Small snack factories still pack sealed bags into cases by hand, and struggle to staff that end of the line. They need an enclosed delta picking robot cell that takes bags from a bagging machine, fills a case and passes it on. Two operators run several lines, so they must clear a jam or change format themselves. The room is dry but full of crumbs and salt; it is swept and wiped, never hosed. Bags arrive singly, lengthwise. At the other end a case erector's gantry hands in open cases.

About 30 cells a year will be built. The maker is a packaging-machine firm with its own welding, machining and assembly. It buys in castings, mouldings, extrusions, sheet metal, printed parts, coatings, electronics and drives as needed.

| Need | Target or limit |
|---|---|
| Rate, standard bag 90 mm wide | 50 a minute, 20 to a case |
| Bags | 90 to 140 mm wide, up to 180 mm long, 150 g |
| Robot payload | 3 kg |
| Cases | 230 to 310 mm wide, 200 high, 220 deep |
| Bag conveyor's height | 935 mm |
| Gantry's opening for empty cases | 860 to 1,140 mm above the floor |
| Take-away conveyor's height | 433 mm |
| Room, doors shut | 2.7 m long, 1.4 m deep, 2.85 m high |
| Mass | 1.4 t |
| Supply | 400 V three-phase, 8 kW; air at 6 bar |
| Guarding | ISO 13857 and ISO 14119, PL d; no access until motion has stopped |
| Person leaning on a door | 450 N, without touching the robot |
| Cost to build | €70,000 without the control cabinet |

# The design

**What fifty bags a minute means**

Twenty bags arrive in 24 s. If emptying and resetting the packing station takes about 4.4 s, 19.6 s remain for picking. Single picks would have to take 0.98 s each; picking in pairs allows 1.96 s.

The move from pick to drop is about 770 mm. In 0.4 s it needs 4 × 0.77 / 0.4² = 19 m/s² and peaks at 3.9 m/s. Two such moves and four vertical strokes of 0.2 s make 1.6 s. Pairs fit and singles don't, so the bags must be lined up before the robot sees them.

**Pockets before the robot, a cassette after it**

The infeed drops bags into pockets on a collator. With one train of pockets, the infeed would wait while the robot picks. I use two interleaved trains of four 100 mm pockets: one fills while the other stands full. Four pockets absorb 4 / (50 / 60) = 4.8 s, just over the reset time.

The robot could lay bags straight into the case, but it would then wait for every case change. Instead it builds the stack in a cassette, and a pusher slides the stack sideways into the case. A tipper then lowers the case onto a short conveyor, which runs it out while the next stack grows. The reset is two door swings of 0.25 s, two pusher strokes of 0.7 s, and up to 2.5 s for the floor to rise 150 mm. That is at full speed throughout; the ramps have yet to be added, and could use up the 0.4 s to spare.

**Fitting three arms between two rows of doors**

Bags arrive lengthwise and stay so. A fourth axis would add a motor, a reducer and a telescopic shaft for nothing, so the cost aim settles on three.

Upper arms are 410 mm and forearms 780 mm. A train steps forward two pockets for its second pair, so both pairs are picked 447 mm from the robot's centre. There one forearm leans sideways by asin(405 / 780) = 31°. Its joints allow 35°, so 700 mm forearms would be too short.

In a cell 1,220 mm deep, an arm pointing straight at the rear doors would put its elbow at 590 + 610 = 1,200 mm, and its tip 15 mm further, through the pane's inner face at 1,212. The arms therefore point to -55°, 65° and 185°. The elbows then pass 36 mm behind the front panes and 31 mm behind the rear ones.

**Shoulders, elbows and grip**

Each shoulder has a 1.5 kW servo motor with a brake and a 25:1 planetary reducer: 110 N m rated, 200 peak, 1,080°/s. The structural case is 3 kg at 5 g. With about 4 kg of moving parts, that is 7 × 49 × 0.41 = 141 N m if one arm takes it all. The slanting forearms raise that by about a sixth at the pick, and arm and rotor inertia add some 45, which comes to slightly more than the peak, so the controller must keep 3 kg below 5 g. Eleven M6 screws clamp the hub by friction: 11 × 12,000 × 0.12 × 0.0315 = 500 N m.

Ordinary rod ends tilt only about 15°. I use 16 mm steel balls in dry acetal cups, held in open sockets by springs. They reach the 31°, and let go in a crash.

Four 42 mm cups, sealing on about 38 mm, hold 4 × 1,134 × 0.028 = 127 N at 280 mbar. A pair of bags weighs 3 N. With 3 kg and a safety factor of two, the upward acceleration must stay near 1 g.

**The slower axes**

- **Collator:** a train with its wheels is equivalent to some 9 kg. Moving one pocket in 0.2 s takes 9 × 10 × 0.102 = 9 N m; the gear motors give 22.
- **Infeed:** 2.5 N m at the drum pulls about 60 N, against a few newtons of belt and bag friction.
- **Cassette:** floor and stack weigh about 100 N, and the lead screw gives 400. A second screw sets the width from 200 to 290 mm. Both hold without power.
- **Pusher:** a full stack is 3 kg and slides at about 15 N with a friction of 0.5, against 300 N; the force that jammed bags need is to be tested.
- **Tipper:** about 14 kg at 0.12 m needs 16 N m; the air actuator is rated at 60.
- **Case conveyor:** 0.6 N m on a 19 mm radius gives 32 N, against about 10 N of friction.

**A frame that stands still**

The posts are 100 mm square tube with 6 mm walls. A sideways robot reaction of 340 N, shared by four posts standing as free cantilevers, would move the roof about 0.6 mm; the welded rails reduce that. The main front and rear rails are 120 mm tubes set on edge, so crumbs slide off.

The bags are sealed, so the frame can be painted S235. Stainless throughout would spend the cost aim where no bag touches. The infeed's bed and tunnel, the slats, the lane guides and the cassette's floor are 304.

**Thirty cells don't pay for tooling**

Frame members are sawn tube, with threads cut directly in 6 mm walls and rivet nuts in 3 mm ones. Sheet-metal supports, slats and guides are laser-cut, and bent where needed, so each is one gauge with an inside bend radius above its thickness. Drive brackets, hubs and platform are milled 6061; tips, sockets and studs are turned. The 12 spring forks per cell are printed in nylon powder, since 360 a year don't earn a mould. Panes are routed polycarbonate with oversize holes for thermal growth.

Motors, reducers, slides, actuators, carbon tubes, valves, blower and interlocks are bought.

**Keeping people out while it moves**

The infeed tunnel leaves 103 mm over the belt, so its mouth lies 850 mm from the nearest flight. Spring-shot bolts hold the four doors with 2,000 N, also without power. Apart from a keyed auxiliary release, they are drawn back only after the drives report standstill and the air has been below 0.3 bar for 3 s. The arms need about 0.2 s to stop.

**Hose and moving cables**

The 55 mm suction hose follows one arm and loops beside its elbow, so its length hardly changes. The cassette's height drive moves 90 mm with the width; its lead lies in a rolling U of 66 mm radius between two clamps. Most other cables run in two trunks, over the roof beam and under the deck, to plug blocks on a column.

**Building and servicing it**

The frame is welded and painted first. The robot's base, drives and upper arms are built on a stand and hoisted in as one. Collator, infeed, air panel, cassette and tipper follow; then forearms, head, doors and cables. Worn cups are pushed out of their sockets, and the suction head twists off after two knurled nuts are loosened and a sprung pin is pulled.

**Check against the brief**

- **Rate:** to be tested. The calculation leaves 0.36 s per pick. Twenty bags make ten layers in front of a pusher 176 mm high, so each may be only 17 mm thick as it lies; that is to be tested too.
- **Bags:** lane and pockets take 90 to 140 mm, and the 213 mm cassette takes 180 mm of length. The head's 95 mm cup pitch suits only the standard pockets, so wide bags need another head. A pair of the widest, in pockets of 167 mm, also spans 307 mm against the cassette's 290: not met as supplied. With two wide pockets to a train they also run slower. Their head must lift them singly and lay two side by side, which takes 2 × 140 = 280 mm; that slows them further, but the brief sets a rate only for the standard bag.
- **Payload:** 3 kg met only up to about 1 g upwards, by the cups' 127 N; the limit sideways is still to be worked out.
- **Cases:** met, 230 to 320 mm wide.
- **Heights:** met, at 935 and 433 mm, with the gantry's window at 860 to 1,140, while the cell stands on its end plates. Levelling feet would raise all three, which must then be lowered by as much.
- **Room:** met: 2.36 m long over tunnel and stop button, 1.25 m deep over hinges, 2.56 m high before levelling feet.
- **Mass:** about 1 t by estimate; to be weighed.
- **Supply:** 400 V and 6 bar met; the 8 kW isn't shown. The 400 V drives alone are rated at 3 × 1.5 + 1.6 + 2 × 0.75 + 0.4 = 8.0 kW, so the joint peak must be worked out, and capped by the controller if it is higher.
- **Guarding:** the reach distance to the flights is met at the infeed, with no margin. It is missed from below: a slot of about 32 mm between front rail and deck lies some 300 mm under the flights, and like the deck's 58 mm cable openings it still needs a cover. The doors miss it too, as shown below. Reach over the open top must be worked out to ISO 13857, and the top closed if it falls short; PL d must be calculated to ISO 13849-1, and the stopping time tested. The case end relies on the erector's own guard, and a switch prevents a reset without it.
- **Leaning on a door:** the estimate is 22 mm of bend against 31 mm of room; to be tested.
- **Cost:** not costed; a priced parts list must be set against the €70,000. Three axes, a painted frame and untooled parts serve it.

The locks sit at the top, so 300 N at a wide door's bottom corner moves it about 40 mm, well below the arms. Pulled outward, though, it opens a gap within 850 mm of the flights, and a narrow door, where the pull has a shorter lever and moves the corner about 40 × (674 / 810)² = 28 mm, does the same. All four doors need a second interlock at the foot, which adds to the cost.

Some weak spots remain. The shoulder buffers suit slow overruns; a full-speed crash damages them, so they have yet to be sized for its energy. Side rails, beams and the small rear rail have flat tops that need wiping. Pusher wing, case guide, lane guides and backstop are set by hand. For wider bags the flights must move too, and their thread-locked screws don't suit operators.

**Hands near the flights, and bags too wide in pairs**

The model that follows still lacks the covers at the deck, the lower interlocks, a quick fastening for the flights and the head for wide bags. All four hold up the release of every cell.

design.py (build123d, millimetres) builds the pieces and their assembly, and ends with product, the parts list, where each made piece names the folder of its shop programs. Part 1 of 5:

FILE: design.py
"""Delta robot case packer for snack bags: welded cell, three-axis delta robot, collator, cassette, pusher and tipper."""

from collections import defaultdict
from math import acos, atan2, cos, degrees, hypot, radians, sin, sqrt, tan

from build123d import *


UP, DOWN, LEFT, RIGHT, FRONT, BACK = (0, 0, 1), (0, 0, -1), (-1, 0, 0), (1, 0, 0), (0, -1, 0), (0, 1, 0)
PITCH = {3: 0.5, 4: 0.7, 5: 0.8, 6: 1, 8: 1.25, 10: 1.5, 12: 1.75, 16: 2, 20: 2.5}
TAP_DRILL = {3: 2.5, 4: 3.3, 5: 4.2, 6: 5, 8: 6.8, 10: 8.5, 12: 10.2, 16: 14, 20: 17.5}
CLEAR = {3: 3.4, 4: 4.5, 5: 5.5, 6: 6.6, 8: 9, 10: 11, 16: 17.5}
COUNTERSINK = 13.44  # for ISO 10642 M6
RIVET_NUT = {5: (7, 12), 6: (9, 14)}  # hole and length; tubes with walls of 3 take their screws in these
LONG_NUT_L, LONG_NUT_GRIP = 17, 9  # the M6 rivet nut for the column's wall of 5
THIN, SHEET, LIGHT, MEDIUM, HEAVY, PLATE, THICK, SLAB = 1.52, 3.04, 4.76, 6.35, 7.94, 9.53, 12.7, 19.05  # stock gauges
BEND_R = {THIN: 2, SHEET: 4, LIGHT: 6, MEDIUM: 10, HEAVY: 10}
FOOT, FOOT_HOLE = 65, 48  # the flange by which an upright stands on the deck


def ring(radius, count, first=0, z=0):
    """Points evenly spaced round the z axis."""
    return [(radius * cos(radians(first + 360 * k / count)), radius * sin(radians(first + 360 * k / count)), z) for k in range(count)]


def grid(xs, ys, zs):
    return [(x, y, z) for x in xs for y in ys for z in zs]


def both(size):
    return (-size, size)


def row(pitch, count):
    """Places at an even pitch about the middle."""
    return [pitch * (k - (count - 1) / 2) for k in range(count)]


# ---- Frame
WIDTH, DEPTH, HEIGHT = 1700, 1220, 2440
POST, TUBE_WALL, POST_R, VENT = 100, 6, 10, 7
SPAN, SIDE_SPAN, POST_L = WIDTH - 2 * POST, DEPTH - 2 * POST, HEIGHT - 2 * SLAB
EDGE_RAIL, EDGE_RAIL_WALL, EDGE_RAIL_R, EDGE_RAIL_Y, EDGE_RAIL_Z = 120, 5, 12, 130, (292, 2350)  # set on edge, so that crumbs slide off
SIDE_RAIL_W, SIDE_RAIL_H, SIDE_RAIL_WALL, SIDE_RAIL_R, SIDE_RAIL_Z = 50, 200, 6, 9, (290, 2335)
MID_RAIL_W, MID_RAIL_H, MID_RAIL_WALL, MID_RAIL_R, MID_RAIL_L, MID_RAIL_Z = 25, 75, 3, 5, 1100, 1310
REAR_RAIL, REAR_RAIL_WALL, REAR_RAIL_Z = 50, 4, 785
ROOF_Z, ROOF_BEAM_Y = 2245, (480, 740)
FLOOR_Z, FLOOR_BEAM_Y = 330, (300, 920)
DECK_X, DECK_Y, DECK_TOP = (105, 1595), (222, 1036), FLOOR_Z + PLATE
DECK_WAYS, DECK_WAY_D = [(165, 680), (1040, 420), (1215, 835)], 64  # cables come up through these
ROOF_HANGERS, DECK_HANGERS, UNDER_DECK_Z = (300, 900, 1300), (560, 900, 1300), 260  # they carry the two cable trunks
HOSE_TAB_X, HOSE_TAB_W, HOSE_TAB_H = (790, 980, 1090, 1250), 24, 58
COLUMN_W, COLUMN_D, COLUMN_WALL, COLUMN_Y, COLUMN_Z = 50, 110, 5, 520, (40, 2560)
COLUMN_BOLT, STRIP_X, STRIP_Z, STRIP_L, STRIP_SCREWS = 50, 8, 880, 900, row(170, 6)
PLUG_BLOCK_Z, PLUG_SCREW, COUPLING_DEPTH = (130, 2498), 42, 24
PLUG_BLOCK_L, PLUG_BLOCK_H, PLUG_BLOCK_DEPTH, PLUG_D, PLUG_L = 276, 72, 60, 26, 20
PLUG_COLUMNS, PLUG_ROWS = [(PLUG_BLOCK_L - COLUMN_D) / 2 + y for y in row(32, 8)], both(17)  # room for M23 plugs
SILL_W, SILL_Z, SILL_LEAD_Y = POST - SIDE_RAIL_W - 1, 375, 440  # sills shut the slots between the lower side rails and the panes
SILL_Y = {"Left sill": (POST, DEPTH - POST), "Front sill": (POST, COLUMN_Y - COLUMN_D / 2 - 1), "Rear sill": (COLUMN_Y + COLUMN_D / 2 + 1, DEPTH - POST)}
SAFETY_BOX_Y, SAFETY_BOX_SCREW = 400, 24
EARTH_Y = 540
STATION_Y, STATION_SCREW = 330, 80

# ---- Guards
DOOR_W, DOOR_H, DOOR_GAP, DOOR_MID = (810, 674), 2160, 4, 1360
DOOR_TUBE, DOOR_WALL, PANE_T, PANE_HOLE = 30, 3, 5, 10  # the oversize holes let the polycarbonate grow
DOOR_PANE_T = 8  # the elbows pass 30 and more behind these panes, and a push of 450 N bends them 22
HINGE_Z, HINGE_H, HINGE_LEAF, HINGE_T, HINGE_SCREW_X, HINGE_SCREW_Z = 815, 70, 33, 8, 17, 20
STILE_SCREW, RAIL_SCREW, MIDDLE_SCREW = 550, 0.3, 55
SIDE_PANE_W, SIDE_PANE_H, SIDE_PANE_Z, SIDE_PANE_IN, SIDE_PANE_SCREWS = 1120, 1068, (734, 1886), 70, row(465, 3)
INFEED_RAIL_SCREWS, MIDDLE_HOLE = row(280, 4), 8  # the infeed end is one pane, which lies on this rail and on both posts, and grows from its middle
INFEED_WINDOW = (771, 1019, 840, 1046)  # y and z; the tunnel fills it
CASE_Y, CASE_OUTLET_Z, CASE_INLET_Z = (578, 930), (425, 770), (860, 1140)  # the erector's gantry sets empty cases in above, and full ones run out below
CASE_WINDOWS = [(*CASE_Y, *z) for z in (CASE_OUTLET_Z, CASE_INLET_Z)]
PORT_Y, PORT_Z, PORT_STILE = (520, 1170), (385, 1220), 45  # the erector's guard bolts onto this frame, round both windows
PORT_COLUMN_Y, PORT_BOLT_Z, PORT_SCREW_Z = 540, (405, 815, 1165), (450, 860, 1200)
PORT_SWITCH_AT, PORT_SWITCH_SCREW, PORT_LEAD_D = (1020, 1180), 32, 10  # the cell can't be reset until that guard's coded actuator lies on this switch
GUARD_SLOTS, STATION_LEAD, GLAND_HOLE = [(374, 402, 782, 1173), (1071, 1086, 782, 1088)], (130, 1235), 12.3
LOCK_X, LOCK_W, LOCK_T, LOCK_H, LOCK_TOP, LOCK_SCREW, LOCK_TAB_T = (765, 1095), 100, 22, 40, 2420, 32, 8
LOCK_FOOT = 18  # the housing runs this far below its tab, bevelled behind to clear the rail
ACTUATOR_T, ACTUATOR_LUG = 7, 18  # the interlock's actuator covers its whole face, and hangs by a lug above it
TONGUE_W, TONGUE_T, TONGUE_L, TONGUE_DROP = 24, 4, 19, 10  # the actuator's tongue enters the interlock this far under its top
TONGUE_SLOT, TONGUE_EYE = (34, 8), (14, 9)  # room for the door's swing and sag
LATCH_D, LATCH_IN, LATCH_HEAD, LATCH_HEAD_L, LATCH_STROKE = 8, 10, 12, 8, 12  # a spring shoots the bolt up through the tongue's eye, and a solenoid draws it back
LATCH_ROOF, LATCH_TIP, LATCH_SEAT, LATCH_PLAY = 2, 2.5, 18, 0.1  # under the interlock's top: the end of the blind bore, the bolt's tip and its shoulder
UNLOCK_X, UNLOCK_D = -36, 9  # the auxiliary release on top draws the bolt back without power, by a triangular key
LOCK_Y = DOOR_PANE_T + DOOR_TUBE + MEDIUM + ACTUATOR_T
LOCK_TAB_L = LOCK_TOP - EDGE_RAIL_Z[1] - (LOCK_Y + LOCK_T + LOCK_TAB_T / 2 - EDGE_RAIL_Y + EDGE_RAIL / sqrt(2))

# ---- Delta robot
ROBOT_X, ROBOT_Y, SHOULDER_Z = 865, 590, 1942
AZIMUTH = {"A": -55, "B": 65, "C": 185}
SHOULDER_R, UPPER_ARM, FOREARM, WRIST_R, ROD_GAP = 200, 410, 780, 55, 110
PLATFORM = Vector(862, 604, 1315)
ARM_UP, ARM_DOWN, STAGE_RATIO = 40, 85, 5  # for one arm; the controller also keeps 30 degrees between each arm and its forearm
BRACKET_R, BRACKET_TOP, BRACKET_T, BRACKET_AT, BRACKET_BOLT, BRACKET_DOWEL = 88, 90, 40, 9, 65, 35
BUFFER_D, BUFFER_L, BUFFER_R, BUFFER_ANGLES = 30, 50, 75, (ARM_UP + 38, -ARM_DOWN - 42)  # met 2 degrees above the range, before an elbow reaches the roof beam, and 6 below it
MASTER_D, MASTER_AT = 6, (79, 20)  # a gauge pin through the bracket into the hub sets the encoder's zero, with the arm level
BASE_Z = SHOULDER_Z + BRACKET_TOP
BASE_LOBE = [(290, -92, 12), (290, -33, 6), (235, -33, 6), (235, 60, 20)]
BASE_BOLTS = ring(92, 3, AZIMUTH["A"] + 60)
HANGER_Z = BASE_Z + SLAB + THICK
HANGER_X, HANGER_Y, GUSSET_REACH, GUSSET_Y = (-230, 130), (-125, 165), 350, (505, 702)
REDUCER_PILOT, REDUCER_FLANGE, REDUCER_L = 110, 145, 150
REDUCER_BOLTS = ring(67.5, 8, 22.5)
CLAMP_SCREW = (14.5, -5, 138)
OUTPUT_D, OUTPUT_BORE, (OUTPUT_DOWEL, *OUTPUT_BOLTS) = 85, 40, ring(31.5, 12, 180)  # ISO 9409-1 size 63 with eleven M6; at 12 kN each they grip 500 N m
MOTOR_W, MOTOR_FLANGE, MOTOR_L, MOTOR_PILOT, MOTOR_SHAFT, MOTOR_BOLTS = 100, 105, 270, 95, 19, ring(57.5, 4, 45)
MOTOR_EYES, MOTOR_PLUGS = (157, 258), [(-22, 18), (22, 18), (0, -24)]
HUB_R, HUB_W, HUB_L, HUB_FLOOR, HUB_POCKET, HUB_SPIGOT, HUB_SEAT = 45, 58, 100, 10, 78, 4, 50.2
ARM_TUBE_D, ARM_TUBE_BORE, ARM_TUBE_X = 50, 46, (52, 320)
ARM_PIN_D, ARM_PIN_L, ARM_PIN_X = 5, 10, (86, 302)  # pins clock the glued seats, so that the cross bar lies parallel to the shoulder
TIP_SPIGOT, TIP_BORE, TIP_D, TIP_OVER, CROSS_BAR_D = 35, 36, 30, 15, 18
BALL_D, STUD_NECK, STUD_COLLAR, STUD_CONE, STUD_REACH, STUD_THREAD, STUD_RELIEF, RELIEF_D = 16, 8, 16, 16, 22, 14, 2.65, 6.2
STUD_NECK_END, STUD_BLEND, STUD_FLATS, STUD_RIM = 10, 4, 13, 1  # tightened to 18 N m, the collar stays seated under a bending moment of 25 N m
LUG_L = ROD_GAP - 2 * STUD_REACH
SOCKET_D, SOCKET_SHANK, SOCKET_L, SOCKET_SPIGOT, SOCKET_RIM, SOCKET_STEP, SOCKET_CONE = 30, 19, 58, 24, 0.5, 18, 30
SOCKET_NECK, SOCKET_BLEND, SOCKET_ROOT = 15, 20, 6.35  # the neck bends at every stroke, so it runs into the head and into the mouth's face on large radii
CUP_D, CUP_L, CUP_HOLE, ROD_D, ROD_BORE = 19, 8.5, 5, 16, 14
CUP_PLAY = 0.1  # all round the ball, as turned; the press fit closes half of it
FORK_AT, FORK_L, FORK_W, FORK_PIN, FORK_EYE, FORK_NOSE, SPRING_PIN = 52, 24, 28, 5, 28, 12, 3
SPRING_D, SPRING_WIRE, FITTINGS = 18, 2.5, grid(both(7), [0], [0])
PLATFORM_T, PLATFORM_HUB, PLATFORM_LUG, PLATFORM_BORE, NECK_BOLTS = 20, 44, 66, 30, ring(24, 3)
NECK_DOWELS = ring(26, 3, 60)[::2]
HOSE_D, ARM_SADDLE_X, ROD_SADDLE_Z, ROD_SADDLE_REACH = 55, 280, (230, 540), 52
ARM_SADDLE_REACH = 180  # the hose's loop rises in front of the roof beam

# ---- Neck and suction head
NECK_D, NECK_WALL, NECK_L = 76.2, 1.6, 146
BRANCH_D, BRANCH_ANGLE, BRANCH_L, BRANCH_Z, BRANCH_AZIMUTH = 50.8, 45, 130, 18, 205
TWIST_R, TWIST, KEYHOLE, TWIST_FLANGE = 55, 25, 25, (86, 140)  # two knurled nuts pass through keyholes; the head twists on, and they lock it
MANIFOLD_W, MANIFOLD_D, MANIFOLD_H, MANIFOLD_WALL, MANIFOLD_ROOF, MANIFOLD_PORT = 88, 140, 62, 15, 22, 44
HEAD_PILOT, HEAD_PILOT_H, PLUNGER_PIN, PLUNGER_AT = 50, 2.5, 4, ring(TWIST_R, 1, 60)  # the pilot centres the head, and a sprung pin keeps it from twisting off
INSERT_D, INSERT_L = 10, 14
CHAMBER_R, CORD, GROOVE_W, GROOVE_DEPTH, GROOVE_OUT, NECK_SEAL = 12, 2.5, 3.175, 2, 3.1, 58  # both O-rings are squeezed by a fifth
HEAD_H, SKIRT_H, SKIRT_T, CHEEK_SCREW, SKIRT_SCREW = 140, 90, 3, (48, -12), (30, -56)
SKIRT_VENTS = grid([0], (-76, -98), [0])
PORT_SCREWS = grid(both(38.5), row(54, 3), [0])
CUP_PLACES, SUCTION_D, SUCTION_L = grid(both(21.5), both(47.5), [0]), 42, 85  # a pair of cups along each of two pockets

# ---- Vacuum and brake box
SHELF_Z, SHELF_OUTLINE = 1998, [(975, 520, 10), (1022, 455, 10), (1255, 440, 10), (1255, 618, 10), (975, 618, 10)]
SHELF_SPACERS, SPACER_D = [(1030, 485, 0), (1030, 598, 0), (992, 545, 0)], 20
VALVE_AT, VALVE_BOLTS, VALVE_OUTLET = (1155, 520), grid(both(66), both(50), [0]), (-20, 0, -42)
VALVE_INLET, BLOWER_PORT = (15, 0, 122), (-147, 85, 78)  # the tips of the spigots
BLOWER_X, BLOWER_Y, BLOWER_Z, BLOWER_BOLTS = 1372, 435, 2052, grid(both(102), both(25), [0])
BOX_L, BOX_W, BOX_H, BOX_WALL, BOX_AT = 205, 78, 46, 4, 224
BOARD_L, BOARD_W, BOARD_T, BOARD_Z, BOARD_X, BOARD_OUTPUTS = 84, 56, 1.6, 12, -16, 12
BOARD_SCREWS, LID_SCREWS = grid(both(37), both(23), [0]), grid(both(96), both(32), [BOX_H])
RELEASE_AT, RELEASE_D, RELEASE_L, RELEASE_TERMINAL = (BOX_L / 2, 12, 26), 16, 26, (20, 20)

# ---- Collator
COLLATOR_X, COLLATOR_Y, COLLATOR_HALF, SHAFT_GAP, SHAFT_Z = 545, 595, 262, 740, 782
SHAFT_V = SHAFT_Z - DECK_TOP
SIDE_FOOT, SIDE_REAR, SIDE_TOP, SIDE_NOSE = (-290, 400), 482, {-1: 935, 1: 900}, 75
SIDE_FOOT_SCREWS = (-250, 55, 360)
SHAFT_D, SHAFT_ENDS, KEY_W, KEY_H, KEY_DEPTH = 25, (-330, 308), 8, 7, 4  # DIN 6885
PULLEY_D, PULLEY_HUB, PULLEY_LAP = 196.9, 30, 640  # AT10, 64 teeth: the diameter at their roots, and the belt that one turn feeds
PULLEY_FLANGE_D, PULLEY_FLANGE_T, BELT_PLAY = 210, 1.5, 0.5
BELT_W, BELT_T, CLEAT_W, CLEAT_H = 25, 5, 14, 5  # teeth of 2.5 under a back of 2.5
SPACER_TUBE_L, SPACER_TUBE_D, SPACER_TUBE_WALL = 390, 32, 3
STRANDS = {"A": SPACER_TUBE_L / 2 + PULLEY_HUB / 2, "B": SPACER_TUBE_L / 2 + 1.5 * PULLEY_HUB}
STACK_END = SPACER_TUBE_L / 2 + 2 * PULLEY_HUB
POCKET, POCKETS, POCKET_SLATS = 100, 4, 3  # a train is a deck of slats with a flight on every third; on every fourth or fifth, its pockets take bags of 125 or 155
SLAT_L, SLAT_W, FLIGHT_L, FLIGHT_H = 510, 30, 190, 28
TRAIN_AT = {"A": -PULLEY_LAP / 4, "B": 400}  # along the belt from the top of the front wheel: A is on its way back, B stands full between guard and infeed
SLAT_R = PULLEY_D / 2 + BELT_T + CLEAT_H
GEARMOTOR_BOLT, BEARING_BOLT, SIDE_BORE, TAKE_UP, WIDE_WASHER_T = 52, 35, 50, 12, 4  # M8 in holes of 12: each shaft shifts 2 either way to tension the belts
GEARMOTOR_FLANGE, BEARING_FLANGE, GEARMOTOR_PLUGS = 130, 95, grid(both(18), [-56], [215])
JACK_W, JACK_T, JACK_L, JACK_BOLT, JACK_Z, JACK_GAP, JACK_SCREW = 16, 14, 40, 13, 800, 8, 35  # a screw at each end of the rear shaft tensions the belts and sets it square
BED_L, BED_LIP, BED_SCREWS, BED_SCREW_Z = 490, 38, both(150), 27
WEAR_W, WEAR_T, WEAR_RAMP, WEAR_SCREWS, WEAR_GAP = 56, 10, 60, both(200), 0.3  # under the tips of the belts' teeth
TIE_W, TIE_H, TIE_Y, TIE_Z, TIE_SCREW = 30, 40, (325, 900), 600, 11
GUARD_X, GUARD_Z, GUARD_CUT, GUARD_Y = (-100, 845), (790, 1080), 945, (383, 1077)
GUARD_POST, GUARD_POST_SIDE, GUARD_POST_FACE, WASHER_T, SMALL_WASHER_T = 22.2, (803, 850), (960, 1050), 1.6, 1
GUIDE_X, GUIDE_H, GUIDE_T, GUIDE_SCREWS, GUIDE_LAP = (-100, 370), (85, 52), 15, (-50, 190, 345), 30
PEG_X, PEG_ANGLE, PEG_L = 180, 42, 130
EYE_AT, EYE_W, EYE_D, EYE_NOSE, EYE_GAP, TOP_EYE_X, TOP_EYE_SCREW = (205, 948), 30, 24, 18, 4, 518, 14
SWIVEL_W, SWIVEL_H, SWIVEL_T, SWIVEL_BALL, SWIVEL_SCREW, EYE_AIM = 36, 62, 18, 28, 24, 6  # the bag sensor is aimed by so many degrees each way
INFEED_Y, INFEED_W, INFEED_X, INFEED_Z, ROLLER_D, INFEED_BELT_T = 895, 200, (-518, 226), 893, 80, 2  # it fills the last pocket of the top run
TUNNEL_X, TUNNEL_Z, TUNNEL_SEAM, TUNNEL_SCREWS = (-560, 20), (845, 1040), 11, grid(row(220, 3), both(25), [0])  # its mouth is 850 from the flights (ISO 13857)
SLIDER_L, SLIDER_LIP, SLIDER_SCREWS = 650, 52, row(260, 3)  # the bed under the infeed belt
TRANSFER_Z, TRANSFER_W, TRANSFER_LEG, TRANSFER_SCREWS, INFEED_SILL = 927, 20, 76, grid(both(60), [67], [0]), 920  # a bag steps down from belt to plate, sill and slats
LANE_W, LANE_RANGE, LANE_NOTCH = 92, (80, 160), 170  # the lane as set, what its slots allow, and the notch in the side
LANE_L, LANE_FLARE, LANE_H, LANE_Z, LANE_TAB, LANE_WINDOW = 230, 14, 60, 967, 76, (30, 16)
LANE_SCREW, LANE_SCREW_Z = 100, both(15)  # from the lane's middle
BACKSTOP_X, BACKSTOP_Z, BACKSTOP_TAB, BACKSTOP_SLOT = 500, (897, 945, 1000), 75, (20, 60)  # it is set to the bag's length
BACKSTOP_SCREWS = grid([BACKSTOP_X + 45], (960, 985), [0])
CHEEK_H, CHEEK_FOOT, CHEEK_BEND, CHEEK_HOLE, AXLE_HALF, STUB_L = 80, 50, 15, (34, 22), INFEED_W / 2 + 6, 20
CAN_D, CAN_LUG, SILENCER, RECEIVER = 125, 78, (340, 720, 70), (485, 610, 200)  # y, z, length; both end in front of the pusher's wing at its widest

# ---- Pusher, cassette and tipper
CASSETTE_Y, CASSETTE_W, CASSETTE_X, CASSETTE_FLOOR = 790, 200, (970, 1343), 640  # at its narrowest: two pockets
WALL_T, WALL_X, WALL_Z, WALL_SCREWS_X, WALL_SCREWS_Z = 10, (1025, 1245), (512, 830), (1050, 1170), (532, 564)
FINGERS, FINGER_W, FINGER_SLOT, FINGER_L = [1140 + x for x in row(48, 4)], 26, 30, 445
PAN_X = (1040, 1248)  # the closed part of the floor, from the pusher to the doors
BAR_X, BAR_Z, BAR_D, BAR_FRONT = (1065, 1300), 465, 30, 283
CASSETTE_FRONT, CASSETTE_REAR = CASSETTE_Y - CASSETTE_W / 2 - WALL_T, CASSETTE_Y + CASSETTE_W / 2 + WALL_T
SUPPORT_TOP, SUPPORT_END, SUPPORT_SCREWS = 580, 1200, (1010, 1150, 1305)
CARRIAGE_Z, CARRIAGE_D, BUSH_BOLTS = BAR_Z + 30, 210, grid(both(29), both(35), [0])
WIDTH_SCREW_X, WIDTH_TRAVEL, NUT_BOLT, STEPPER_BOLTS = 1215, 90, 15, ring(33.3, 4, 45)
LIFT_Y, LIFT_ROD_X, LIFT_ROD_D, LIFT_TOP, LIFT_TRAVEL = 525, (1005, 1165), 20, 830, 150
LIFT_FACE, LIFT_BUSH_Z, LIFT_BOLTS, LIFT_NUT_Z, LIFT_FOOT = 25, 578, grid(both(25), [0], both(24)), 600, 32
LIFT_X = sum(LIFT_ROD_X) / 2
LEAD_D, LEAD_BEND, LEAD_CLAMP_AT, LEAD_LOOP = 7, 28, (1130, 490), WIDTH_TRAVEL + 10  # the height drive's lead: one clamp on the deck, one under the carriage, and its loop's bend this far behind them
LEAD_CLAMP_W, LEAD_CLAMP_L, LEAD_CLAMP_H, LEAD_CLAMP_SCREWS = 36, 16, 24, grid(both(11), [0], [0])
COMB_X, COMB_Y, COMB_H, COMB_TEETH, COMB_SCREWS = 1175, 226, 105, row(31, 10), both(110)
SWING_X, SWING_TOP, SWING_TAB, SWING_SCREWS = 1260, 610, 6, grid([-40], [0], (-33, -13))
FLAP_POST, FLAP_POST_L, FLAP_W, FLAP_H, FLAP_RAMP, FLAP_SCREWS = 16, 206, 102, 188, (60, 35), (70, 170)  # the leaves reach 8 over the pusher and 4 under it
PUSHER_Y, PUSHER_Z, PUSHER_X, PUSHER_W, PUSHER_H, PUSHER_T = 770, 730, 1025, CASSETTE_W - 6, 176, 12
PUSHER_TRAVEL = (-140, 350)  # drawn back, its wing can be set; run out, its face is 12 inside the case
WING_SCREWS = grid([-50], both(55), [0])
PUSHER_BOLTS, PUSHER_RODS = grid(both(68), both(28), [0]), ((-50, 20), (0, 25), (50, 20))
CASE_HALF = CASSETTE_W / 2 + 16  # cases are 30 wider than the cassette, 200 high and 220 deep, and have 1 of play a side
TIPPER_X, TIPPER_Z, CRADLE_Y, CRADLE_DEPTH, CRADLE_H = 1395, 630, (585, CASSETTE_Y + CASE_HALF), 205, 210
CASE_GUIDE_X, CASE_GUIDE_H, CASE_GUIDE_FOOT, CASE_FLARE = (1385, 1545), 150, 124, (42, 14)  # cheek and guide flare out, and centre the case as it comes down
CASE_GUIDE_SCREWS, CRADLE_TAB = grid((1420, 1510), [565], [0]), 50
CRADLE_LIP, CRADLE_TONGUE = 120, 140  # the lip carries the case's lower flap, and its tongue reaches to the cassette's doors
CASE_CUPS, CASE_CUP_X, CASE_CUP_D, CASE_CUP_SCREW, CASE_CUP_PORT = (735, 845), 1490, 42, 30, 14
CONVEYOR_X, CONVEYOR_TOP, CONVEYOR_H, CONVEYOR_STRAND, CONVEYOR_STRANDS = (1404, 1696), 433, 38, 40, both(75)
CONVEYOR_LEGS, CONVEYOR_FOOT, CONVEYOR_FOOT_T = (1460, 1560), 112, 8
TIPPER_BOLTS, TIPPER_L, STAND_W, STAND_BOLTS, STAND_FOOT_SCREW = ring(29, 4, 45), 110, 130, grid(both(35), both(90), [0]), 42

# ---- Air panel
PANEL_X, PANEL_Y, PANEL_TOP, PANEL_FOOT_SCREWS = (180, 940), 295, 590, (205, 490, 640, 820)
AIR_UNIT_Z, AIR_UNIT_SCREWS = 483, (225, 506, 635, 765)
BOWL_L, SWITCH_PORT = 68, (-31, 24, 34)  # a bowl drops 40 to come off
AIR_MODULES = {"lock-out": 268, "filter": 345, "regulator": 438, "fine filter": 548, "dump": 715}
DUMP_COILS = both(14)  # two valves in series, either of which vents the cell
HUB_AT, IO_BOX_AT, SWITCH_BOX_AT, BOX_SCREW = (224, 622), (890, 545), [(735, 400), (890, 398)], 38
CABLE_PLATE_X, CABLE_PLATE_Y, CABLE_PLATE_TOP, CABLE_PLATE_SCREWS = 110, (140, 305, 520), 735, (335, 490)
TERMINAL_AT, TERMINAL_SCREW = (918, 440), 82


# ======================================================================== features


def at(point, way=UP):
    return Plane(point, z_dir=way).location


def facing(point, x, z):
    return Plane(point, x_dir=x, z_dir=z).location


def outline(corners, plane=Plane.XY):
    """A face through corners (x, y) or (x, y, radius)."""
    edges, ends = [], []
    for before, corner, after in zip(corners[-1:] + corners[:-1], corners, corners[1:] + corners[:1]):
        p, radius = Vector(*corner[:2]), corner[2] if len(corner) > 2 else 0
        a, b = (Vector(*before[:2]) - p).normalized(), (Vector(*after[:2]) - p).normalized()
        half = acos(max(-1, min(1, a.dot(b)))) / 2
        ends.append((p + a * radius / tan(half), p + b * radius / tan(half)) if radius else (p, p))
        if radius:
            edges.append(Edge.make_three_point_arc(ends[-1][0], p + (a + b).normalized() * (radius / sin(half) - radius), ends[-1][1]))
    edges += [Edge.make_line(p[1], q[0]) for p, q in zip(ends, ends[1:] + ends[:1]) if (p[1] - q[0]).length > 1e-6]
    return plane * Face(Wire(edges))


def rectangle(x0, x1, y0, y1, radius=0):
    return [(x0, y0, radius), (x1, y0, radius), (x1, y1, radius), (x0, y1, radius)]


def slab(corners, z0, z1, mode=Mode.ADD, plane=Plane.XY):
    """Extrudes an outline between two heights over its plane."""
    extrude(outline(corners, plane.offset(z0)), z1 - z0, dir=plane.z_dir, mode=mode)


def block(x0, x1, y0, y1, z0, z1, radius=0, mode=Mode.ADD):
    slab(rectangle(min(x0, x1), max(x0, x1), min(y0, y1), max(y0, y1), radius), z0, z1, mode)


def turned(profile, mode=Mode.ADD, place=Location()):
    """Revolves corners (radius, z) about z."""
    revolve(place * outline(profile, Plane.XZ), Axis(place.position, Plane(place).z_dir), mode=mode)


def pegs(d, length, points, way=UP, mode=Mode.ADD):
    with Locations(*[at(p, way) for p in points]):
        Cylinder(d / 2, length, align=(Align.CENTER, Align.CENTER, Align.MIN), mode=mode)


def holes(d, depth, points, way=UP):
    pegs(d, depth, points, way, Mode.SUBTRACT)


def blind(d, depth, points, way=UP):
    """Drilled holes that end in the drill's point."""
    for p in points:
        turned([(0, 0), (d / 2, 0), (d / 2, depth), (0, depth + d / 2 / tan(radians(59)))], Mode.SUBTRACT, at(p, way))


def tapped(size, depth, points, way=UP):
    """Blind threads, drilled two pitches deeper."""
    holes(size, depth, points, way)
    blind(TAP_DRILL[size], depth + 2 * PITCH[size], points, way)


def raised(points, z):
    return [(p[0], p[1], z) for p in points]


def folded(path, t, x0, x1, radius=None):
    """Bent sheet from x0 to x1. The path (y, z) is one skin, and the metal lies to its right."""
    points, radius = [Vector(*p) for p in path], radius or BEND_R[t]
    rights = [Vector((b - a).Y, -(b - a).X).normalized() for a, b in zip(points, points[1:])]
    skin, back = [path[0]], [tuple(points[0] + rights[0] * t)[:2]]
    for p, a, b in zip(points[1:], rights, rights[1:]):
        outer = a.cross(b).Z < 0
        skin.append((p.X, p.Y, radius + t * outer))
        back.append((*tuple(p + (a + b) * t / (1 + a.dot(b)))[:2], radius + t * (not outer)))
    slab(skin + [path[-1], tuple(points[-1] + rights[-1] * t)[:2]] + back[::-1], min(x0, x1), max(x0, x1), plane=Plane.YZ)


def footed(t, x0, x1, upper, screws, size=8, foot=FOOT):
    """An upright in the xy plane with a foot along +z; upper is its outline above the bend, from x1 round to x0."""
    k = 2 * t + BEND_R[t]
    folded([(k, 0), (0, 0), (0, foot)], t, x0, x1)
    slab([(x0, k), (x1, k), *upper], 0, t)
    holes(CLEAR[size], t, [(x, 0, FOOT_HOLE) for x in screws], BACK)


def box_tube(w, h, wall, radius, length):
    """Hollow section along z, about its middle."""
    block(-w / 2, w / 2, -h / 2, h / 2, -length / 2, length / 2, radius)
    block(wall - w / 2, w / 2 - wall, wall - h / 2, h / 2 - wall, -length / 2, length / 2, max(radius - wall, 0), Mode.SUBTRACT)


def sleeve(d, bore, z0, z1):
    turned(rectangle(bore / 2, d / 2, z0, z1))


def hexagon(flats):
    return [p[:2] for p in ring(flats / sqrt(3), 6)]


def ball_outline(radius, neck, corners, blend=2):
    """Half section of a ball about the origin, from its pole at -z to a neck at +z, and on through corners."""
    centre = Vector(neck + blend, 0, sqrt((radius + blend) ** 2 - (neck + blend) ** 2))
    pole, touch, throat = Vector(0, 0, -radius), centre.normalized() * radius, centre - Vector(blend, 0, 0)
    arcs = [Edge.make_three_point_arc(pole, (radius, 0, 0), touch), Edge.make_three_point_arc(touch, centre + ((touch + throat) / 2 - centre).normalized() * blend, throat)]
    return Face(Wire([*arcs, *Wire.make_polygon([throat, *[(r, 0, z) for r, z in corners], pole], close=False).edges()]))


# ======================================================================== frame


def post(hand):
    """Corner post with its hinge threads toward hand * x."""
    middle = HEIGHT / 2
    with BuildPart() as part:
        box_tube(POST, POST, TUBE_WALL, POST_R, POST_L)
        hinges = [DOOR_MID - middle + z + dz for z in both(HINGE_Z) for dz in both(HINGE_SCREW_Z)]
        holes(6, TUBE_WALL, grid([hand * (POST / 2 + DOOR_GAP / 2 - HINGE_SCREW_X)], [-POST / 2], hinges), BACK)
        panes = [z + dz - middle for z in SIDE_PANE_Z for dz in SIDE_PANE_SCREWS]
        holes(6, TUBE_WALL, grid([-hand * POST / 2], [SIDE_PANE_IN - POST / 2], panes), (hand, 0, 0))
    return part.part


def make_left_post():
    return post(1)


def make_right_post():
    return post(-1)


def make_post_end():
    with BuildPart() as part:
        block(-POST / 2, POST / 2, -POST / 2, POST / 2, 0, SLAB, POST_R)
        holes(16, SLAB, [(0, 0, 0)])  # M16 for a levelling foot or a lifting eye
    return part.part


def vented_tube(w, h, wall, radius, length):
    with BuildPart() as part:
        box_tube(w, h, wall, radius, length)
        holes(VENT, wall, [(0, -h / 2, 60 - length / 2)], BACK)  # weld vent
    return part.part


def make_edge_rail():
    return vented_tube(EDGE_RAIL, EDGE_RAIL, EDGE_RAIL_WALL, EDGE_RAIL_R, SPAN)


def make_side_rail():
    return vented_tube(SIDE_RAIL_W, SIDE_RAIL_H, SIDE_RAIL_WALL, SIDE_RAIL_R, SIDE_SPAN)


def make_column_rail():
    with BuildPart() as part:
        add(make_side_rail())
        holes(6, SIDE_RAIL_WALL, grid([SIDE_RAIL_W / 2], both(COLUMN_BOLT), [DEPTH / 2 - COLUMN_Y]), LEFT)
        holes(5, SIDE_RAIL_WALL, [(0, SIDE_RAIL_H / 2, DEPTH / 2 - SAFETY_BOX_Y + z) for z in both(SAFETY_BOX_SCREW)], FRONT)
        holes(6, SIDE_RAIL_WALL, [(0, SIDE_RAIL_H / 2, DEPTH / 2 - EARTH_Y)], FRONT)
    return part.part


def make_beam():
    return vented_tube(POST, POST, TUBE_WALL, POST_R, SPAN)


def make_rear_rail():
    return vented_tube(REAR_RAIL, REAR_RAIL, REAR_RAIL_WALL, 2 * REAR_RAIL_WALL, SPAN)


def make_mid_rail():
    with BuildPart() as part:
        box_tube(MID_RAIL_W, MID_RAIL_H, MID_RAIL_WALL, MID_RAIL_R, MID_RAIL_L)
        holes(RIVET_NUT[5][0], MID_RAIL_WALL, [(-MID_RAIL_W / 2, 0, DEPTH / 2 - STATION_Y + z) for z in both(STATION_SCREW)], RIGHT)
    return part.part


def make_infeed_rail():
    with BuildPart() as part:
        box_tube(MID_RAIL_W, MID_RAIL_H, MID_RAIL_WALL, MID_RAIL_R, SIDE_SPAN)
        holes(RIVET_NUT[5][0], MID_RAIL_WALL, [(-MID_RAIL_W / 2, 0, DEPTH / 2 - STATION_Y + z) for z in both(STATION_SCREW)], RIGHT)
        holes(RIVET_NUT[6][0], MID_RAIL_WALL, grid([-MID_RAIL_W / 2], [0], INFEED_RAIL_SCREWS), RIGHT)
    return part.part


def make_deck():
    with BuildPart() as part:
        block(*DECK_X, *DECK_Y, 0, PLATE, 10)
        holes(DECK_WAY_D, PLATE, raised(DECK_WAYS, 0))
        for size, points in deck_threads().items():
            holes(size, PLATE, raised(points, 0))
    return part.part


def sill(piece):
    """Lies along y from its front end; its edge x = 0 is welded to the side rail."""
    y0, y1 = SILL_Y[piece]
    with BuildPart() as part:
        block(0, SILL_W, 0, y1 - y0, 0, SHEET)
        if piece == "Front sill":
            block(8, 40, SILL_LEAD_Y - y0 - 6, SILL_LEAD_Y - y0 + 6, 0, SHEET, 5, Mode.SUBTRACT)
    return part.part


def make_left_sill():
    return sill("Left sill")


def make_front_sill():
    return sill("Front sill")


def make_rear_sill():
    return sill("Rear sill")


def make_hose_tab():
    """Hangs from the lower rear slope of the front rail; the air hose is tied to it."""
    with BuildPart() as part:
        slab([(0, 0), (0, -HOSE_TAB_H + HOSE_TAB_W, 6), (HOSE_TAB_W, -HOSE_TAB_H + HOSE_TAB_W, 6), (HOSE_TAB_W, HOSE_TAB_W)], 0, MEDIUM)
        holes(9, MEDIUM, [(HOSE_TAB_W / 2, -HOSE_TAB_H + 1.5 * HOSE_TAB_W, 0)])
    return part.part


def cable_hanger(reach):
    """Is welded on at y = -reach; the cables are laid into its window through the gap, and tied."""
    with BuildPart() as part:
        slab([(-70, -reach), (-5, -reach), (-5, -27, 6), (62, -27, 10), (62, 27, 10), (-70, 27, 10)], 0, MEDIUM)
        block(-52, 52, -15, 15, 0, MEDIUM, 8, Mode.SUBTRACT)
        block(50, 63, -6.5, 6.5, 0, MEDIUM, mode=Mode.SUBTRACT)
    return part.part


def make_roof_hanger():
    return cable_hanger(PLUG_BLOCK_Z[1] - ROOF_Z - POST)


def make_deck_hanger():
    return cable_hanger(FLOOR_Z - UNDER_DECK_Z)


def make_deck_grommet():
    r = DECK_WAY_D / 2
    with BuildPart() as part:
        turned([(r - 3, -2), (r + 3, -2), (r + 3, 0), (r, 0), (r, PLATE), (r + 3, PLATE), (r + 3, PLATE + 2), (r - 3, PLATE + 2)])
    return part.part


def make_hanger_gusset():
    high, left, right = ROOF_Z - HANGER_Z - SLAB, HANGER_X[0] + 10, HANGER_X[1] - 10
    with BuildPart() as part:
        slab([(left, 0), (right, 0), (right, high), (-GUSSET_REACH, high), (-GUSSET_REACH, high - 15)], 0, THICK)
    return part.part


def make_hanger_plate():
    with BuildPart() as part:
        block(*HANGER_X, *HANGER_Y, 0, SLAB, 15)
        holes(16, SLAB, BASE_BOLTS)
    return part.part


def make_hanger_pad():
    with BuildPart() as part:
        sleeve(44, CLEAR[16], 0, THICK)
    return part.part


def make_blower_pad():
    with BuildPart() as part:
        block(-120, 120, -45, 80, 0, THICK, 10)
        holes(8, THICK, BLOWER_BOLTS)
    return part.part


def make_interlock_tab():
    """Flat bar, mitred to stand on the top rail's slope."""
    half = LOCK_TAB_T / 2
    with BuildPart() as part:
        slab([(-half, -half), (half, half), (half, LOCK_TAB_L), (-half, LOCK_TAB_L)], -LOCK_W / 2, LOCK_W / 2, plane=Plane.YZ)
        holes(5, LOCK_TAB_T, grid(both(LOCK_SCREW), [-half], [LOCK_TAB_L - LOCK_H / 2]), BACK)
    return part.part


def column_section():
    """Outline and void of the column's profile: one groove in each narrow face, one near each edge of the wide ones."""
    w, d = COLUMN_W / 2, COLUMN_D / 2
    half = [(-w, -d), (-19, -d), (-19, 2 - d), (-13, 2 - d), (-13, -d), (w, -d)]
    half += [c for y in (-40, 34) for c in ((w, y), (w - 2, y), (w - 2, y + 6), (w, y + 6))]
    void = [c[:2] for c in rectangle(COLUMN_WALL - w, w - COLUMN_WALL, COLUMN_WALL - d, d - COLUMN_WALL)]
    return half + [(-x, -y) for x, y in half], void


def make_column():
    skin, void = column_section()
    bolts = [z + dz - COLUMN_Z[0] for z in SIDE_RAIL_Z for dz in both(COLUMN_BOLT)]
    with BuildPart() as part:
        slab(skin, 0, COLUMN_Z[1] - COLUMN_Z[0])
        slab(void, 0, COLUMN_Z[1] - COLUMN_Z[0], Mode.SUBTRACT)
        holes(CLEAR[6], COLUMN_WALL, grid([-COLUMN_W / 2], [0], bolts), RIGHT)
        holes(13, COLUMN_WALL, grid([COLUMN_W / 2], [0], bolts), LEFT)
        holes(RIVET_NUT[6][0], COLUMN_WALL, grid([COLUMN_W / 2], [PORT_COLUMN_Y - COLUMN_Y], [z - COLUMN_Z[0] for z in PORT_SCREW_Z]), LEFT)
        holes(5, COLUMN_WALL, grid([STRIP_X], [-COLUMN_D / 2], [STRIP_Z + z - COLUMN_Z[0] for z in STRIP_SCREWS]), BACK)
        holes(5, COLUMN_WALL, grid([-COLUMN_W / 2], [0], [z + dz - COLUMN_Z[0] for z in PLUG_BLOCK_Z for dz in both(PLUG_SCREW)]), RIGHT)
        holes(5, COLUMN_WALL, grid([0], [COLUMN_D / 2], [PLUG_BLOCK_Z[0] + dz - COLUMN_Z[0] for dz in both(PLUG_SCREW)]), FRONT)
    return part.part


def make_column_strip():
    with BuildPart() as part:
        block(-12, 12, -STRIP_L / 2, STRIP_L / 2, 0, LIGHT, 3)
        holes(CLEAR[5], LIGHT, grid([0], STRIP_SCREWS, [0]))
    return part.part


# ======================================================================== guards


DOOR_BARS = {"Hinge stile": (DOOR_H, [*both(STILE_SCREW), *[z + dz for z in both(HINGE_Z) for dz in both(HINGE_SCREW_Z)]]),
             "Lock stile": (DOOR_H, [*both(STILE_SCREW), *both(MIDDLE_SCREW)]),
             "Wide door rail": (DOOR_W[0], both(RAIL_SCREW * DOOR_W[0])),
             "Narrow door rail": (DOOR_W[1], both(RAIL_SCREW * DOOR_W[1]))}

def door_bar(length, screws):
    """Mitred door tube along z, with its long side at -x and holes for rivet nuts in its -y wall."""
    half = DOOR_TUBE / 2
    with BuildPart() as part:
        box_tube(DOOR_TUBE, DOOR_TUBE, DOOR_WALL, DOOR_WALL, length)
        for end in both(1):
            tip = end * length / 2
            slab([(-half - 1, tip + end), (half + 1, tip + end), (half + 1, tip - end * (DOOR_TUBE + 1))], -DOOR_TUBE, DOOR_TUBE, Mode.SUBTRACT, Plane.XZ)
        holes(RIVET_NUT[6][0], DOOR_WALL, grid([0], [-half], screws), BACK)
    return part.part


def make_hinge_stile():
    return door_bar(*DOOR_BARS["Hinge stile"])


def make_lock_stile():
    return door_bar(*DOOR_BARS["Lock stile"])


def make_wide_door_rail():
    return door_bar(*DOOR_BARS["Wide door rail"])


def make_narrow_door_rail():
    return door_bar(*DOOR_BARS["Narrow door rail"])


def pane_screws(width):
    half = DOOR_TUBE / 2
    stiles = grid((half, width - half), both(STILE_SCREW), [DOOR_PANE_T]) + grid([width - half], both(MIDDLE_SCREW), [DOOR_PANE_T])
    return stiles + grid([width / 2 + x for x in both(RAIL_SCREW * width)], both(DOOR_H / 2 - half), [DOOR_PANE_T])


def door_pane(width):
    notch, reach = HINGE_H / 2 + 6, HINGE_LEAF + 3
    notches = [c for z in (HINGE_Z, -HINGE_Z) for c in ((0, z + notch), (reach, z + notch, 6), (reach, z - notch, 6), (0, z - notch))]
    with BuildPart() as part:
        slab(rectangle(0, width, -DOOR_H / 2, DOOR_H / 2, 4) + notches, 0, DOOR_PANE_T)
        holes(PANE_HOLE, DOOR_PANE_T, raised(pane_screws(width), 0))
    return part.part


def make_wide_pane():
    return door_pane(DOOR_W[0])


def make_narrow_pane():
    return door_pane(DOOR_W[1])


def post_screws(*middles):
    """The screws of the side panes with their middles at these heights, by their y and z in the cell."""
    return grid((SIDE_PANE_IN, DEPTH - SIDE_PANE_IN), [z + dz for z in middles for dz in SIDE_PANE_SCREWS], [0])


RAIL_SCREWS = grid([DEPTH / 2 + y for y in INFEED_RAIL_SCREWS], [MID_RAIL_Z], [0])
PORT_COLUMN_SCREWS = grid([PORT_COLUMN_Y], PORT_SCREW_Z, [0])
PORT_POST_SCREWS = [p for p in post_screws(SIDE_PANE_Z[0]) if p[0] > PORT_Y[0] and p[1] > PORT_Z[0]]


def side_pane(middles, screws=(), windows=(), leads=()):
    """x is the cell's y, and y its height."""
    with BuildPart() as part:
        block((DEPTH - SIDE_PANE_W) / 2, (DEPTH + SIDE_PANE_W) / 2, middles[0] - SIDE_PANE_H / 2, middles[-1] + SIDE_PANE_H / 2, 0, PANE_T, 6)
        holes(PANE_HOLE, PANE_T, post_screws(*middles))
        for point in screws:
            holes(MIDDLE_HOLE, PANE_T, [point])
        for y, z in leads:
            holes(GLAND_HOLE, PANE_T, [(y, z, 0)])
        for window in windows:
            block(*window, 0, PANE_T, 7, Mode.SUBTRACT)
    return part.part


def make_side_pane():
    return side_pane(SIDE_PANE_Z[1:])


def make_infeed_pane():
    station = grid([STATION_Y + y for y in both(STATION_SCREW)], [MID_RAIL_Z], [0])
    return side_pane(SIDE_PANE_Z, RAIL_SCREWS + station, [INFEED_WINDOW, *GUARD_SLOTS], [STATION_LEAD])


def make_case_pane():
    return side_pane(SIDE_PANE_Z[:1], PORT_COLUMN_SCREWS, CASE_WINDOWS, [(DEPTH - STATION_LEAD[0], STATION_LEAD[1]), PORT_SWITCH_AT])


def make_case_port():
    """Lies on the case pane, from the column to the rear post; x is the cell's y, and y its height."""
    (y0, y1), (u, v) = CASE_Y, PORT_SWITCH_AT
    with BuildPart() as part:
        block(*PORT_Y, *PORT_Z, 0, PLATE, 10)
        for z in (CASE_OUTLET_Z, CASE_INLET_Z):
            block(y0, y1, *z, 0, PLATE, 7, Mode.SUBTRACT)
            block(y1 + PORT_STILE, PORT_Y[1] - PORT_STILE, *z, 0, PLATE, 7, Mode.SUBTRACT)  # for lightness; the pane shuts these
        holes(8, PLATE, grid((y0 - PORT_STILE / 2, y1 + PORT_STILE / 2), PORT_BOLT_Z, [0]))
        holes(5, PLATE, grid([u + y for y in both(PORT_SWITCH_SCREW)], [v], [0]))
        holes(PORT_LEAD_D, PLATE, [(u, v, 0)])
        countersunk(raised(PORT_COLUMN_SCREWS + PORT_POST_SCREWS, PLATE), DOWN)
    return part.part


def make_port_switch():
    """Its lead leaves at the back."""
    with BuildPart() as part:
        lugged_box(50, 25, 18, PORT_SWITCH_SCREW)
    return part.part


def make_actuator_pad():
    with BuildPart() as part:
        block(-LOCK_SCREW - 10, LOCK_SCREW + 10, -8, 8, 0, MEDIUM, 3)
        holes(5, MEDIUM, grid(both(LOCK_SCREW), [0], [0]))
    return part.part


def make_interlock_actuator():
    """Its face is z = 0, and its screws are on the x axis."""
    middle = -ACTUATOR_LUG / 2 - TONGUE_DROP
    with BuildPart() as part:
        block(-LOCK_W / 2, LOCK_W / 2, -LOCK_H - LOCK_FOOT - ACTUATOR_LUG / 2, ACTUATOR_LUG / 2, 0, ACTUATOR_T, 6)
        holes(CLEAR[5], ACTUATOR_T, grid(both(LOCK_SCREW), [0], [0]))
        tongue = Plane.XZ.offset(-middle)
        slab([(-TONGUE_W / 2, 0), (-TONGUE_W / 2, -TONGUE_L, 4), (TONGUE_W / 2, -TONGUE_L, 4), (TONGUE_W / 2, 0)], *both(TONGUE_T / 2), plane=tongue)
        slab(rectangle(*both(TONGUE_EYE[0] / 2), *[z - LATCH_IN for z in both(TONGUE_EYE[1] / 2)], 2), *both(TONGUE_T / 2), Mode.SUBTRACT, tongue)
    return part.part


def countersunk(points, way):
    for p in points:
        turned([(0, 0), (COUNTERSINK / 2, 0), (CLEAR[6] / 2, (COUNTERSINK - CLEAR[6]) / 2), (CLEAR[6] / 2, 20), (0, 20)], Mode.SUBTRACT, at(p, way))


def make_hinge_post_leaf():
    with BuildPart() as part:
        block(-HINGE_LEAF, 0, 0, HINGE_T, -HINGE_H / 2, HINGE_H / 2)
        pegs(15, HINGE_H, [(0, 0, -HINGE_H / 2)])
        holes(16.4, 30.2, [(0, 0, -15.1)])
        pegs(6, HINGE_H, [(0, 0, -HINGE_H / 2)])
        countersunk(grid([-HINGE_SCREW_X], [0], both(HINGE_SCREW_Z)), BACK)
    return part.part


def make_hinge_door_leaf():
    with BuildPart() as part:
        block(DOOR_GAP / 2, HINGE_LEAF, 0, HINGE_T + DOOR_PANE_T, -HINGE_H / 2, HINGE_H / 2)
        holes(16.4, HINGE_H, [(0, 0, -HINGE_H / 2)])
        block(0, 9, 0, 7, -15, 15)
        pegs(15, 30, [(0, 0, -15)])
        holes(6.1, 30, [(0, 0, -15)])
        countersunk(grid([HINGE_SCREW_X], [0], both(HINGE_SCREW_Z)), BACK)
    return part.part


LATCH_AT = at((0, LOCK_H / 2, LOCK_T - LATCH_IN), BACK)  # on the interlock's top, with z up


def make_interlock():
    slot = [LOCK_H / 2 - TONGUE_DROP + y for y in both(TONGUE_SLOT[1] / 2)]
    bore, chamber, floor = (LATCH_D + LATCH_PLAY) / 2, (LATCH_HEAD + LATCH_PLAY) / 2, -LATCH_SEAT - LATCH_HEAD_L - LATCH_STROKE
    with BuildPart() as part:  # its spring, solenoid and contacts are left off
        block(-LOCK_W / 2, LOCK_W / 2, -LOCK_H / 2 - LOCK_FOOT, LOCK_H / 2, 0, LOCK_T, 6)
        slab([(-LOCK_H / 2, 0), (-LOCK_H / 2 - LOCK_FOOT, LOCK_FOOT), (-LOCK_H / 2 - LOCK_FOOT, 0)], -LOCK_W / 2, LOCK_W / 2, Mode.SUBTRACT, Plane.YZ)
        holes(CLEAR[5], LOCK_T, grid(both(LOCK_SCREW), [0], [0]))
        holes(10, LOCK_T, grid(both(LOCK_SCREW), [0], [8]))
        pegs(15, 22, [(LOCK_W / 2, 8, LOCK_T / 2)], RIGHT)
        block(*both(TONGUE_SLOT[0] / 2), *slot, LOCK_T - TONGUE_L - 1, LOCK_T, 1, Mode.SUBTRACT)
        turned([(0, -LATCH_ROOF), (bore, -LATCH_ROOF), (bore, -LATCH_SEAT), (chamber, -LATCH_SEAT), (chamber, floor), (0, floor)], Mode.SUBTRACT, LATCH_AT)
        pegs(UNLOCK_D, 2, [(UNLOCK_X, LOCK_H / 2, LOCK_T / 2)], BACK)
    return part.part


def make_interlock_bolt():
    """Shot, with z = 0 on the interlock's top."""
    r, head, foot = LATCH_D / 2, LATCH_HEAD / 2, -LATCH_SEAT - LATCH_HEAD_L
    with BuildPart() as part:
        turned([(0, foot), (head, foot), (head, -LATCH_SEAT), (r, -LATCH_SEAT), (r, -LATCH_TIP - 0.5), (r - 0.5, -LATCH_TIP), (0, -LATCH_TIP)])
    return part.part


def lugged_box(w, h, depth, screw):
    """A housing on z = 0 with a fixing lug at each end of x."""
    block(-w / 2, w / 2, -h / 2, h / 2, 0, depth, 4)
    block(-screw - 6, screw + 6, -8, 8, 0, 6, 3)
    holes(CLEAR[5], 6, grid(both(screw), [0], [0]))


def make_button_station():
    with BuildPart() as part:
        lugged_box(140, 68, 50, STATION_SCREW)
        pegs(24, 8, grid((0, 42), [0], [50]))
    return part.part


def make_stop_button():
    with BuildPart() as part:
        turned([(0, 0), (13, 0), (13, 14), (20, 14), (20, 26, 8), (0, 26)])
    return part.part


def make_plug_block():
    """The cell's leads plug into its face, and the cabinet's into the multi-pole inlet at its rear end."""
    half, end = PLUG_BLOCK_H / 2, PLUG_BLOCK_L - COLUMN_D / 2
    with BuildPart() as part:
        lugged_box(PLUG_BLOCK_H, COLUMN_D, PLUG_BLOCK_DEPTH, PLUG_SCREW)
        block(-half, half, 0, end, 0, PLUG_BLOCK_DEPTH, 4)
        block(3 - half, half - 3, end - 10, end + 30, 6, PLUG_BLOCK_DEPTH - 6, 3)
        pegs(PLUG_D, PLUG_L, grid(PLUG_ROWS, PLUG_COLUMNS, [PLUG_BLOCK_DEPTH]))
    return part.part


def make_air_coupling():
    with BuildPart() as part:
        lugged_box(60, 36, COUPLING_DEPTH, PLUG_SCREW)
    return part.part


def make_earth_lug():
    with BuildPart() as part:
        block(-6, 14, -6, 6, 0, 1.2, 5)
        pegs(6, 14, [(10, 0, 3.5)], RIGHT)
        holes(6.4, 1.2, [(0, 0, 0)])
    return part.part


def make_safety_box():
    with BuildPart() as part:
        lugged_box(34, 32, 75, SAFETY_BOX_SCREW)
    return part.part


# ======================================================================== delta robot


def turn_xy(point, angle):
    x, y, a = point[0], point[1], radians(angle)
    return (x * cos(a) - y * sin(a), x * sin(a) + y * cos(a), *point[2:])


def bracket_holes(spread):
    """Where the base plate meets the three brackets' screws or dowels."""
    return [turn_xy((SHOULDER_R + x, -HUB_W / 2 - BRACKET_AT - BRACKET_T / 2, 0), a) for a in AZIMUTH.values() for x in both(spread)]


def make_base_plate():
    with BuildPart() as part:
        slab([turn_xy(c, a) for a in AZIMUTH.values() for c in BASE_LOBE], 0, SLAB)
        holes(80, SLAB, [(0, 0, 0)])
        holes(CLEAR[16], SLAB, BASE_BOLTS)
        holes(CLEAR[10], SLAB, bracket_holes(BRACKET_BOLT))
        holes(8, SLAB, bracket_holes(BRACKET_DOWEL))
        holes(10, SLAB, [(x - ROBOT_X, y - ROBOT_Y, 0) for x, y, _ in SHELF_SPACERS])
    return part.part


def buffer_places():
    return [turn_xy((BUFFER_R, 0, 0), a) for a in BUFFER_ANGLES]


def make_drive_bracket():
    r = BRACKET_R
    with BuildPart() as part:
        slab([(-r, -r, r), (r, -r, r), (r, BRACKET_TOP), (-r, BRACKET_TOP)], 0, BRACKET_T)
        holes(REDUCER_PILOT, BRACKET_T, [(0, 0, 0)])
        chamfer([e for e in part.edges().filter_by(GeomType.CIRCLE).group_by(Axis.Z)[-1] if e.radius < r - 1], 0.8)
        tapped(5, 14, raised(REDUCER_BOLTS, BRACKET_T), DOWN)
        tapped(10, 23, buffer_places())
        holes(MASTER_D, BRACKET_T, raised([MASTER_AT], 0))
        tapped(10, 20, grid(both(BRACKET_BOLT), [BRACKET_TOP], [BRACKET_T / 2]), FRONT)
        blind(8, 13, grid(both(BRACKET_DOWEL), [BRACKET_TOP], [BRACKET_T / 2]), FRONT)
    return part.part


def make_arm_buffer():
    with BuildPart() as part:
        sleeve(BUFFER_D, 10.4, 0, BUFFER_L)
    return part.part


# The reducer's parts stand along z from the output face; their teeth are left plain
def make_reducer_housing():
    seat = BRACKET_AT + BRACKET_T
    with BuildPart() as part:
        turned([(50, 5), (54, 5), (REDUCER_PILOT / 2 - 0.02, 6), (REDUCER_PILOT / 2 - 0.02, seat), (REDUCER_FLANGE / 2, seat), (REDUCER_FLANGE / 2, seat + 8), (60, seat + 8), (60, 112), (50, 128), (50, 132),
                (21, 132), (21, 106), (48.2, 106), (48.2, 49), (50, 49)])
        block(-MOTOR_FLANGE / 2, MOTOR_FLANGE / 2, -MOTOR_FLANGE / 2, MOTOR_FLANGE / 2, 132, REDUCER_L, 8)
        holes(56, 40, [(0, 0, 118)])
        holes(MOTOR_PILOT, 4, [(0, 0, REDUCER_L)], DOWN)
        holes(8, 16, raised(MOTOR_BOLTS, REDUCER_L), DOWN)
        holes(CLEAR[5], 8, raised(REDUCER_BOLTS, seat))
        holes(10, MOTOR_FLANGE, [CLAMP_SCREW], FRONT)  # the key reaches the clamp hub through this hole
    return part.part


def planets(z0, z1):
    """Three planets on their pins between two cheeks."""
    sleeve(84, 28, z1 - 3, z1)
    pegs(12, z1 - z0, ring(30, 3, z=z0))
    pegs(35.6, z1 - z0 - 4, ring(30, 3, z=z0 + 0.5))


def make_reducer_output():
    with BuildPart() as part:
        turned([(0, 6), (OUTPUT_BORE / 2, 6), (OUTPUT_BORE / 2, 0), (OUTPUT_D / 2, 0), (OUTPUT_D / 2, 15), (35, 15), (35, 49), (42, 49), (42, 53), (0, 53)])
        planets(53, 78)
        holes(6, 13, OUTPUT_BOLTS)
        holes(6, 9, [OUTPUT_DOWEL])
    return part.part


def make_reducer_first_stage():
    with BuildPart() as part:
        turned([(0, 53.5), (12, 53.5), (12, 79), (42, 79), (42, 83), (0, 83)])
        planets(83, 105)
    return part.part


def make_reducer_input():
    with BuildPart() as part:
        turned([(0, 83.5), (12, 83.5), (12, 106), (12.5, 106), (12.5, 118), (20, 118), (20, 146), (MOTOR_SHAFT / 2, 146), (MOTOR_SHAFT / 2, 109), (0, 109)])
        block(5, 21, -0.75, 0.75, 126, 146, mode=Mode.SUBTRACT)
        holes(9.2, 20, [CLAMP_SCREW], FRONT)
        holes(CLEAR[5], 5, [CLAMP_SCREW], BACK)
        holes(5, 25, [CLAMP_SCREW], BACK)
    return part.part


def make_output_bearing():
    with BuildPart() as part:
        sleeve(100, 70.06, 0, 16)
    return part.part


def make_input_bearing():
    with BuildPart() as part:
        sleeve(42, 25.06, 0, 12)
    return part.part


def make_output_seal():
    lip = OUTPUT_D / 2 - 0.9  # as moulded; the flange spreads it
    with BuildPart() as part:
        turned([(50, 0), (50, 8), (48, 8), (48, 2), (45, 2), (lip, 6), (lip, 4), (44, 0)])
    return part.part
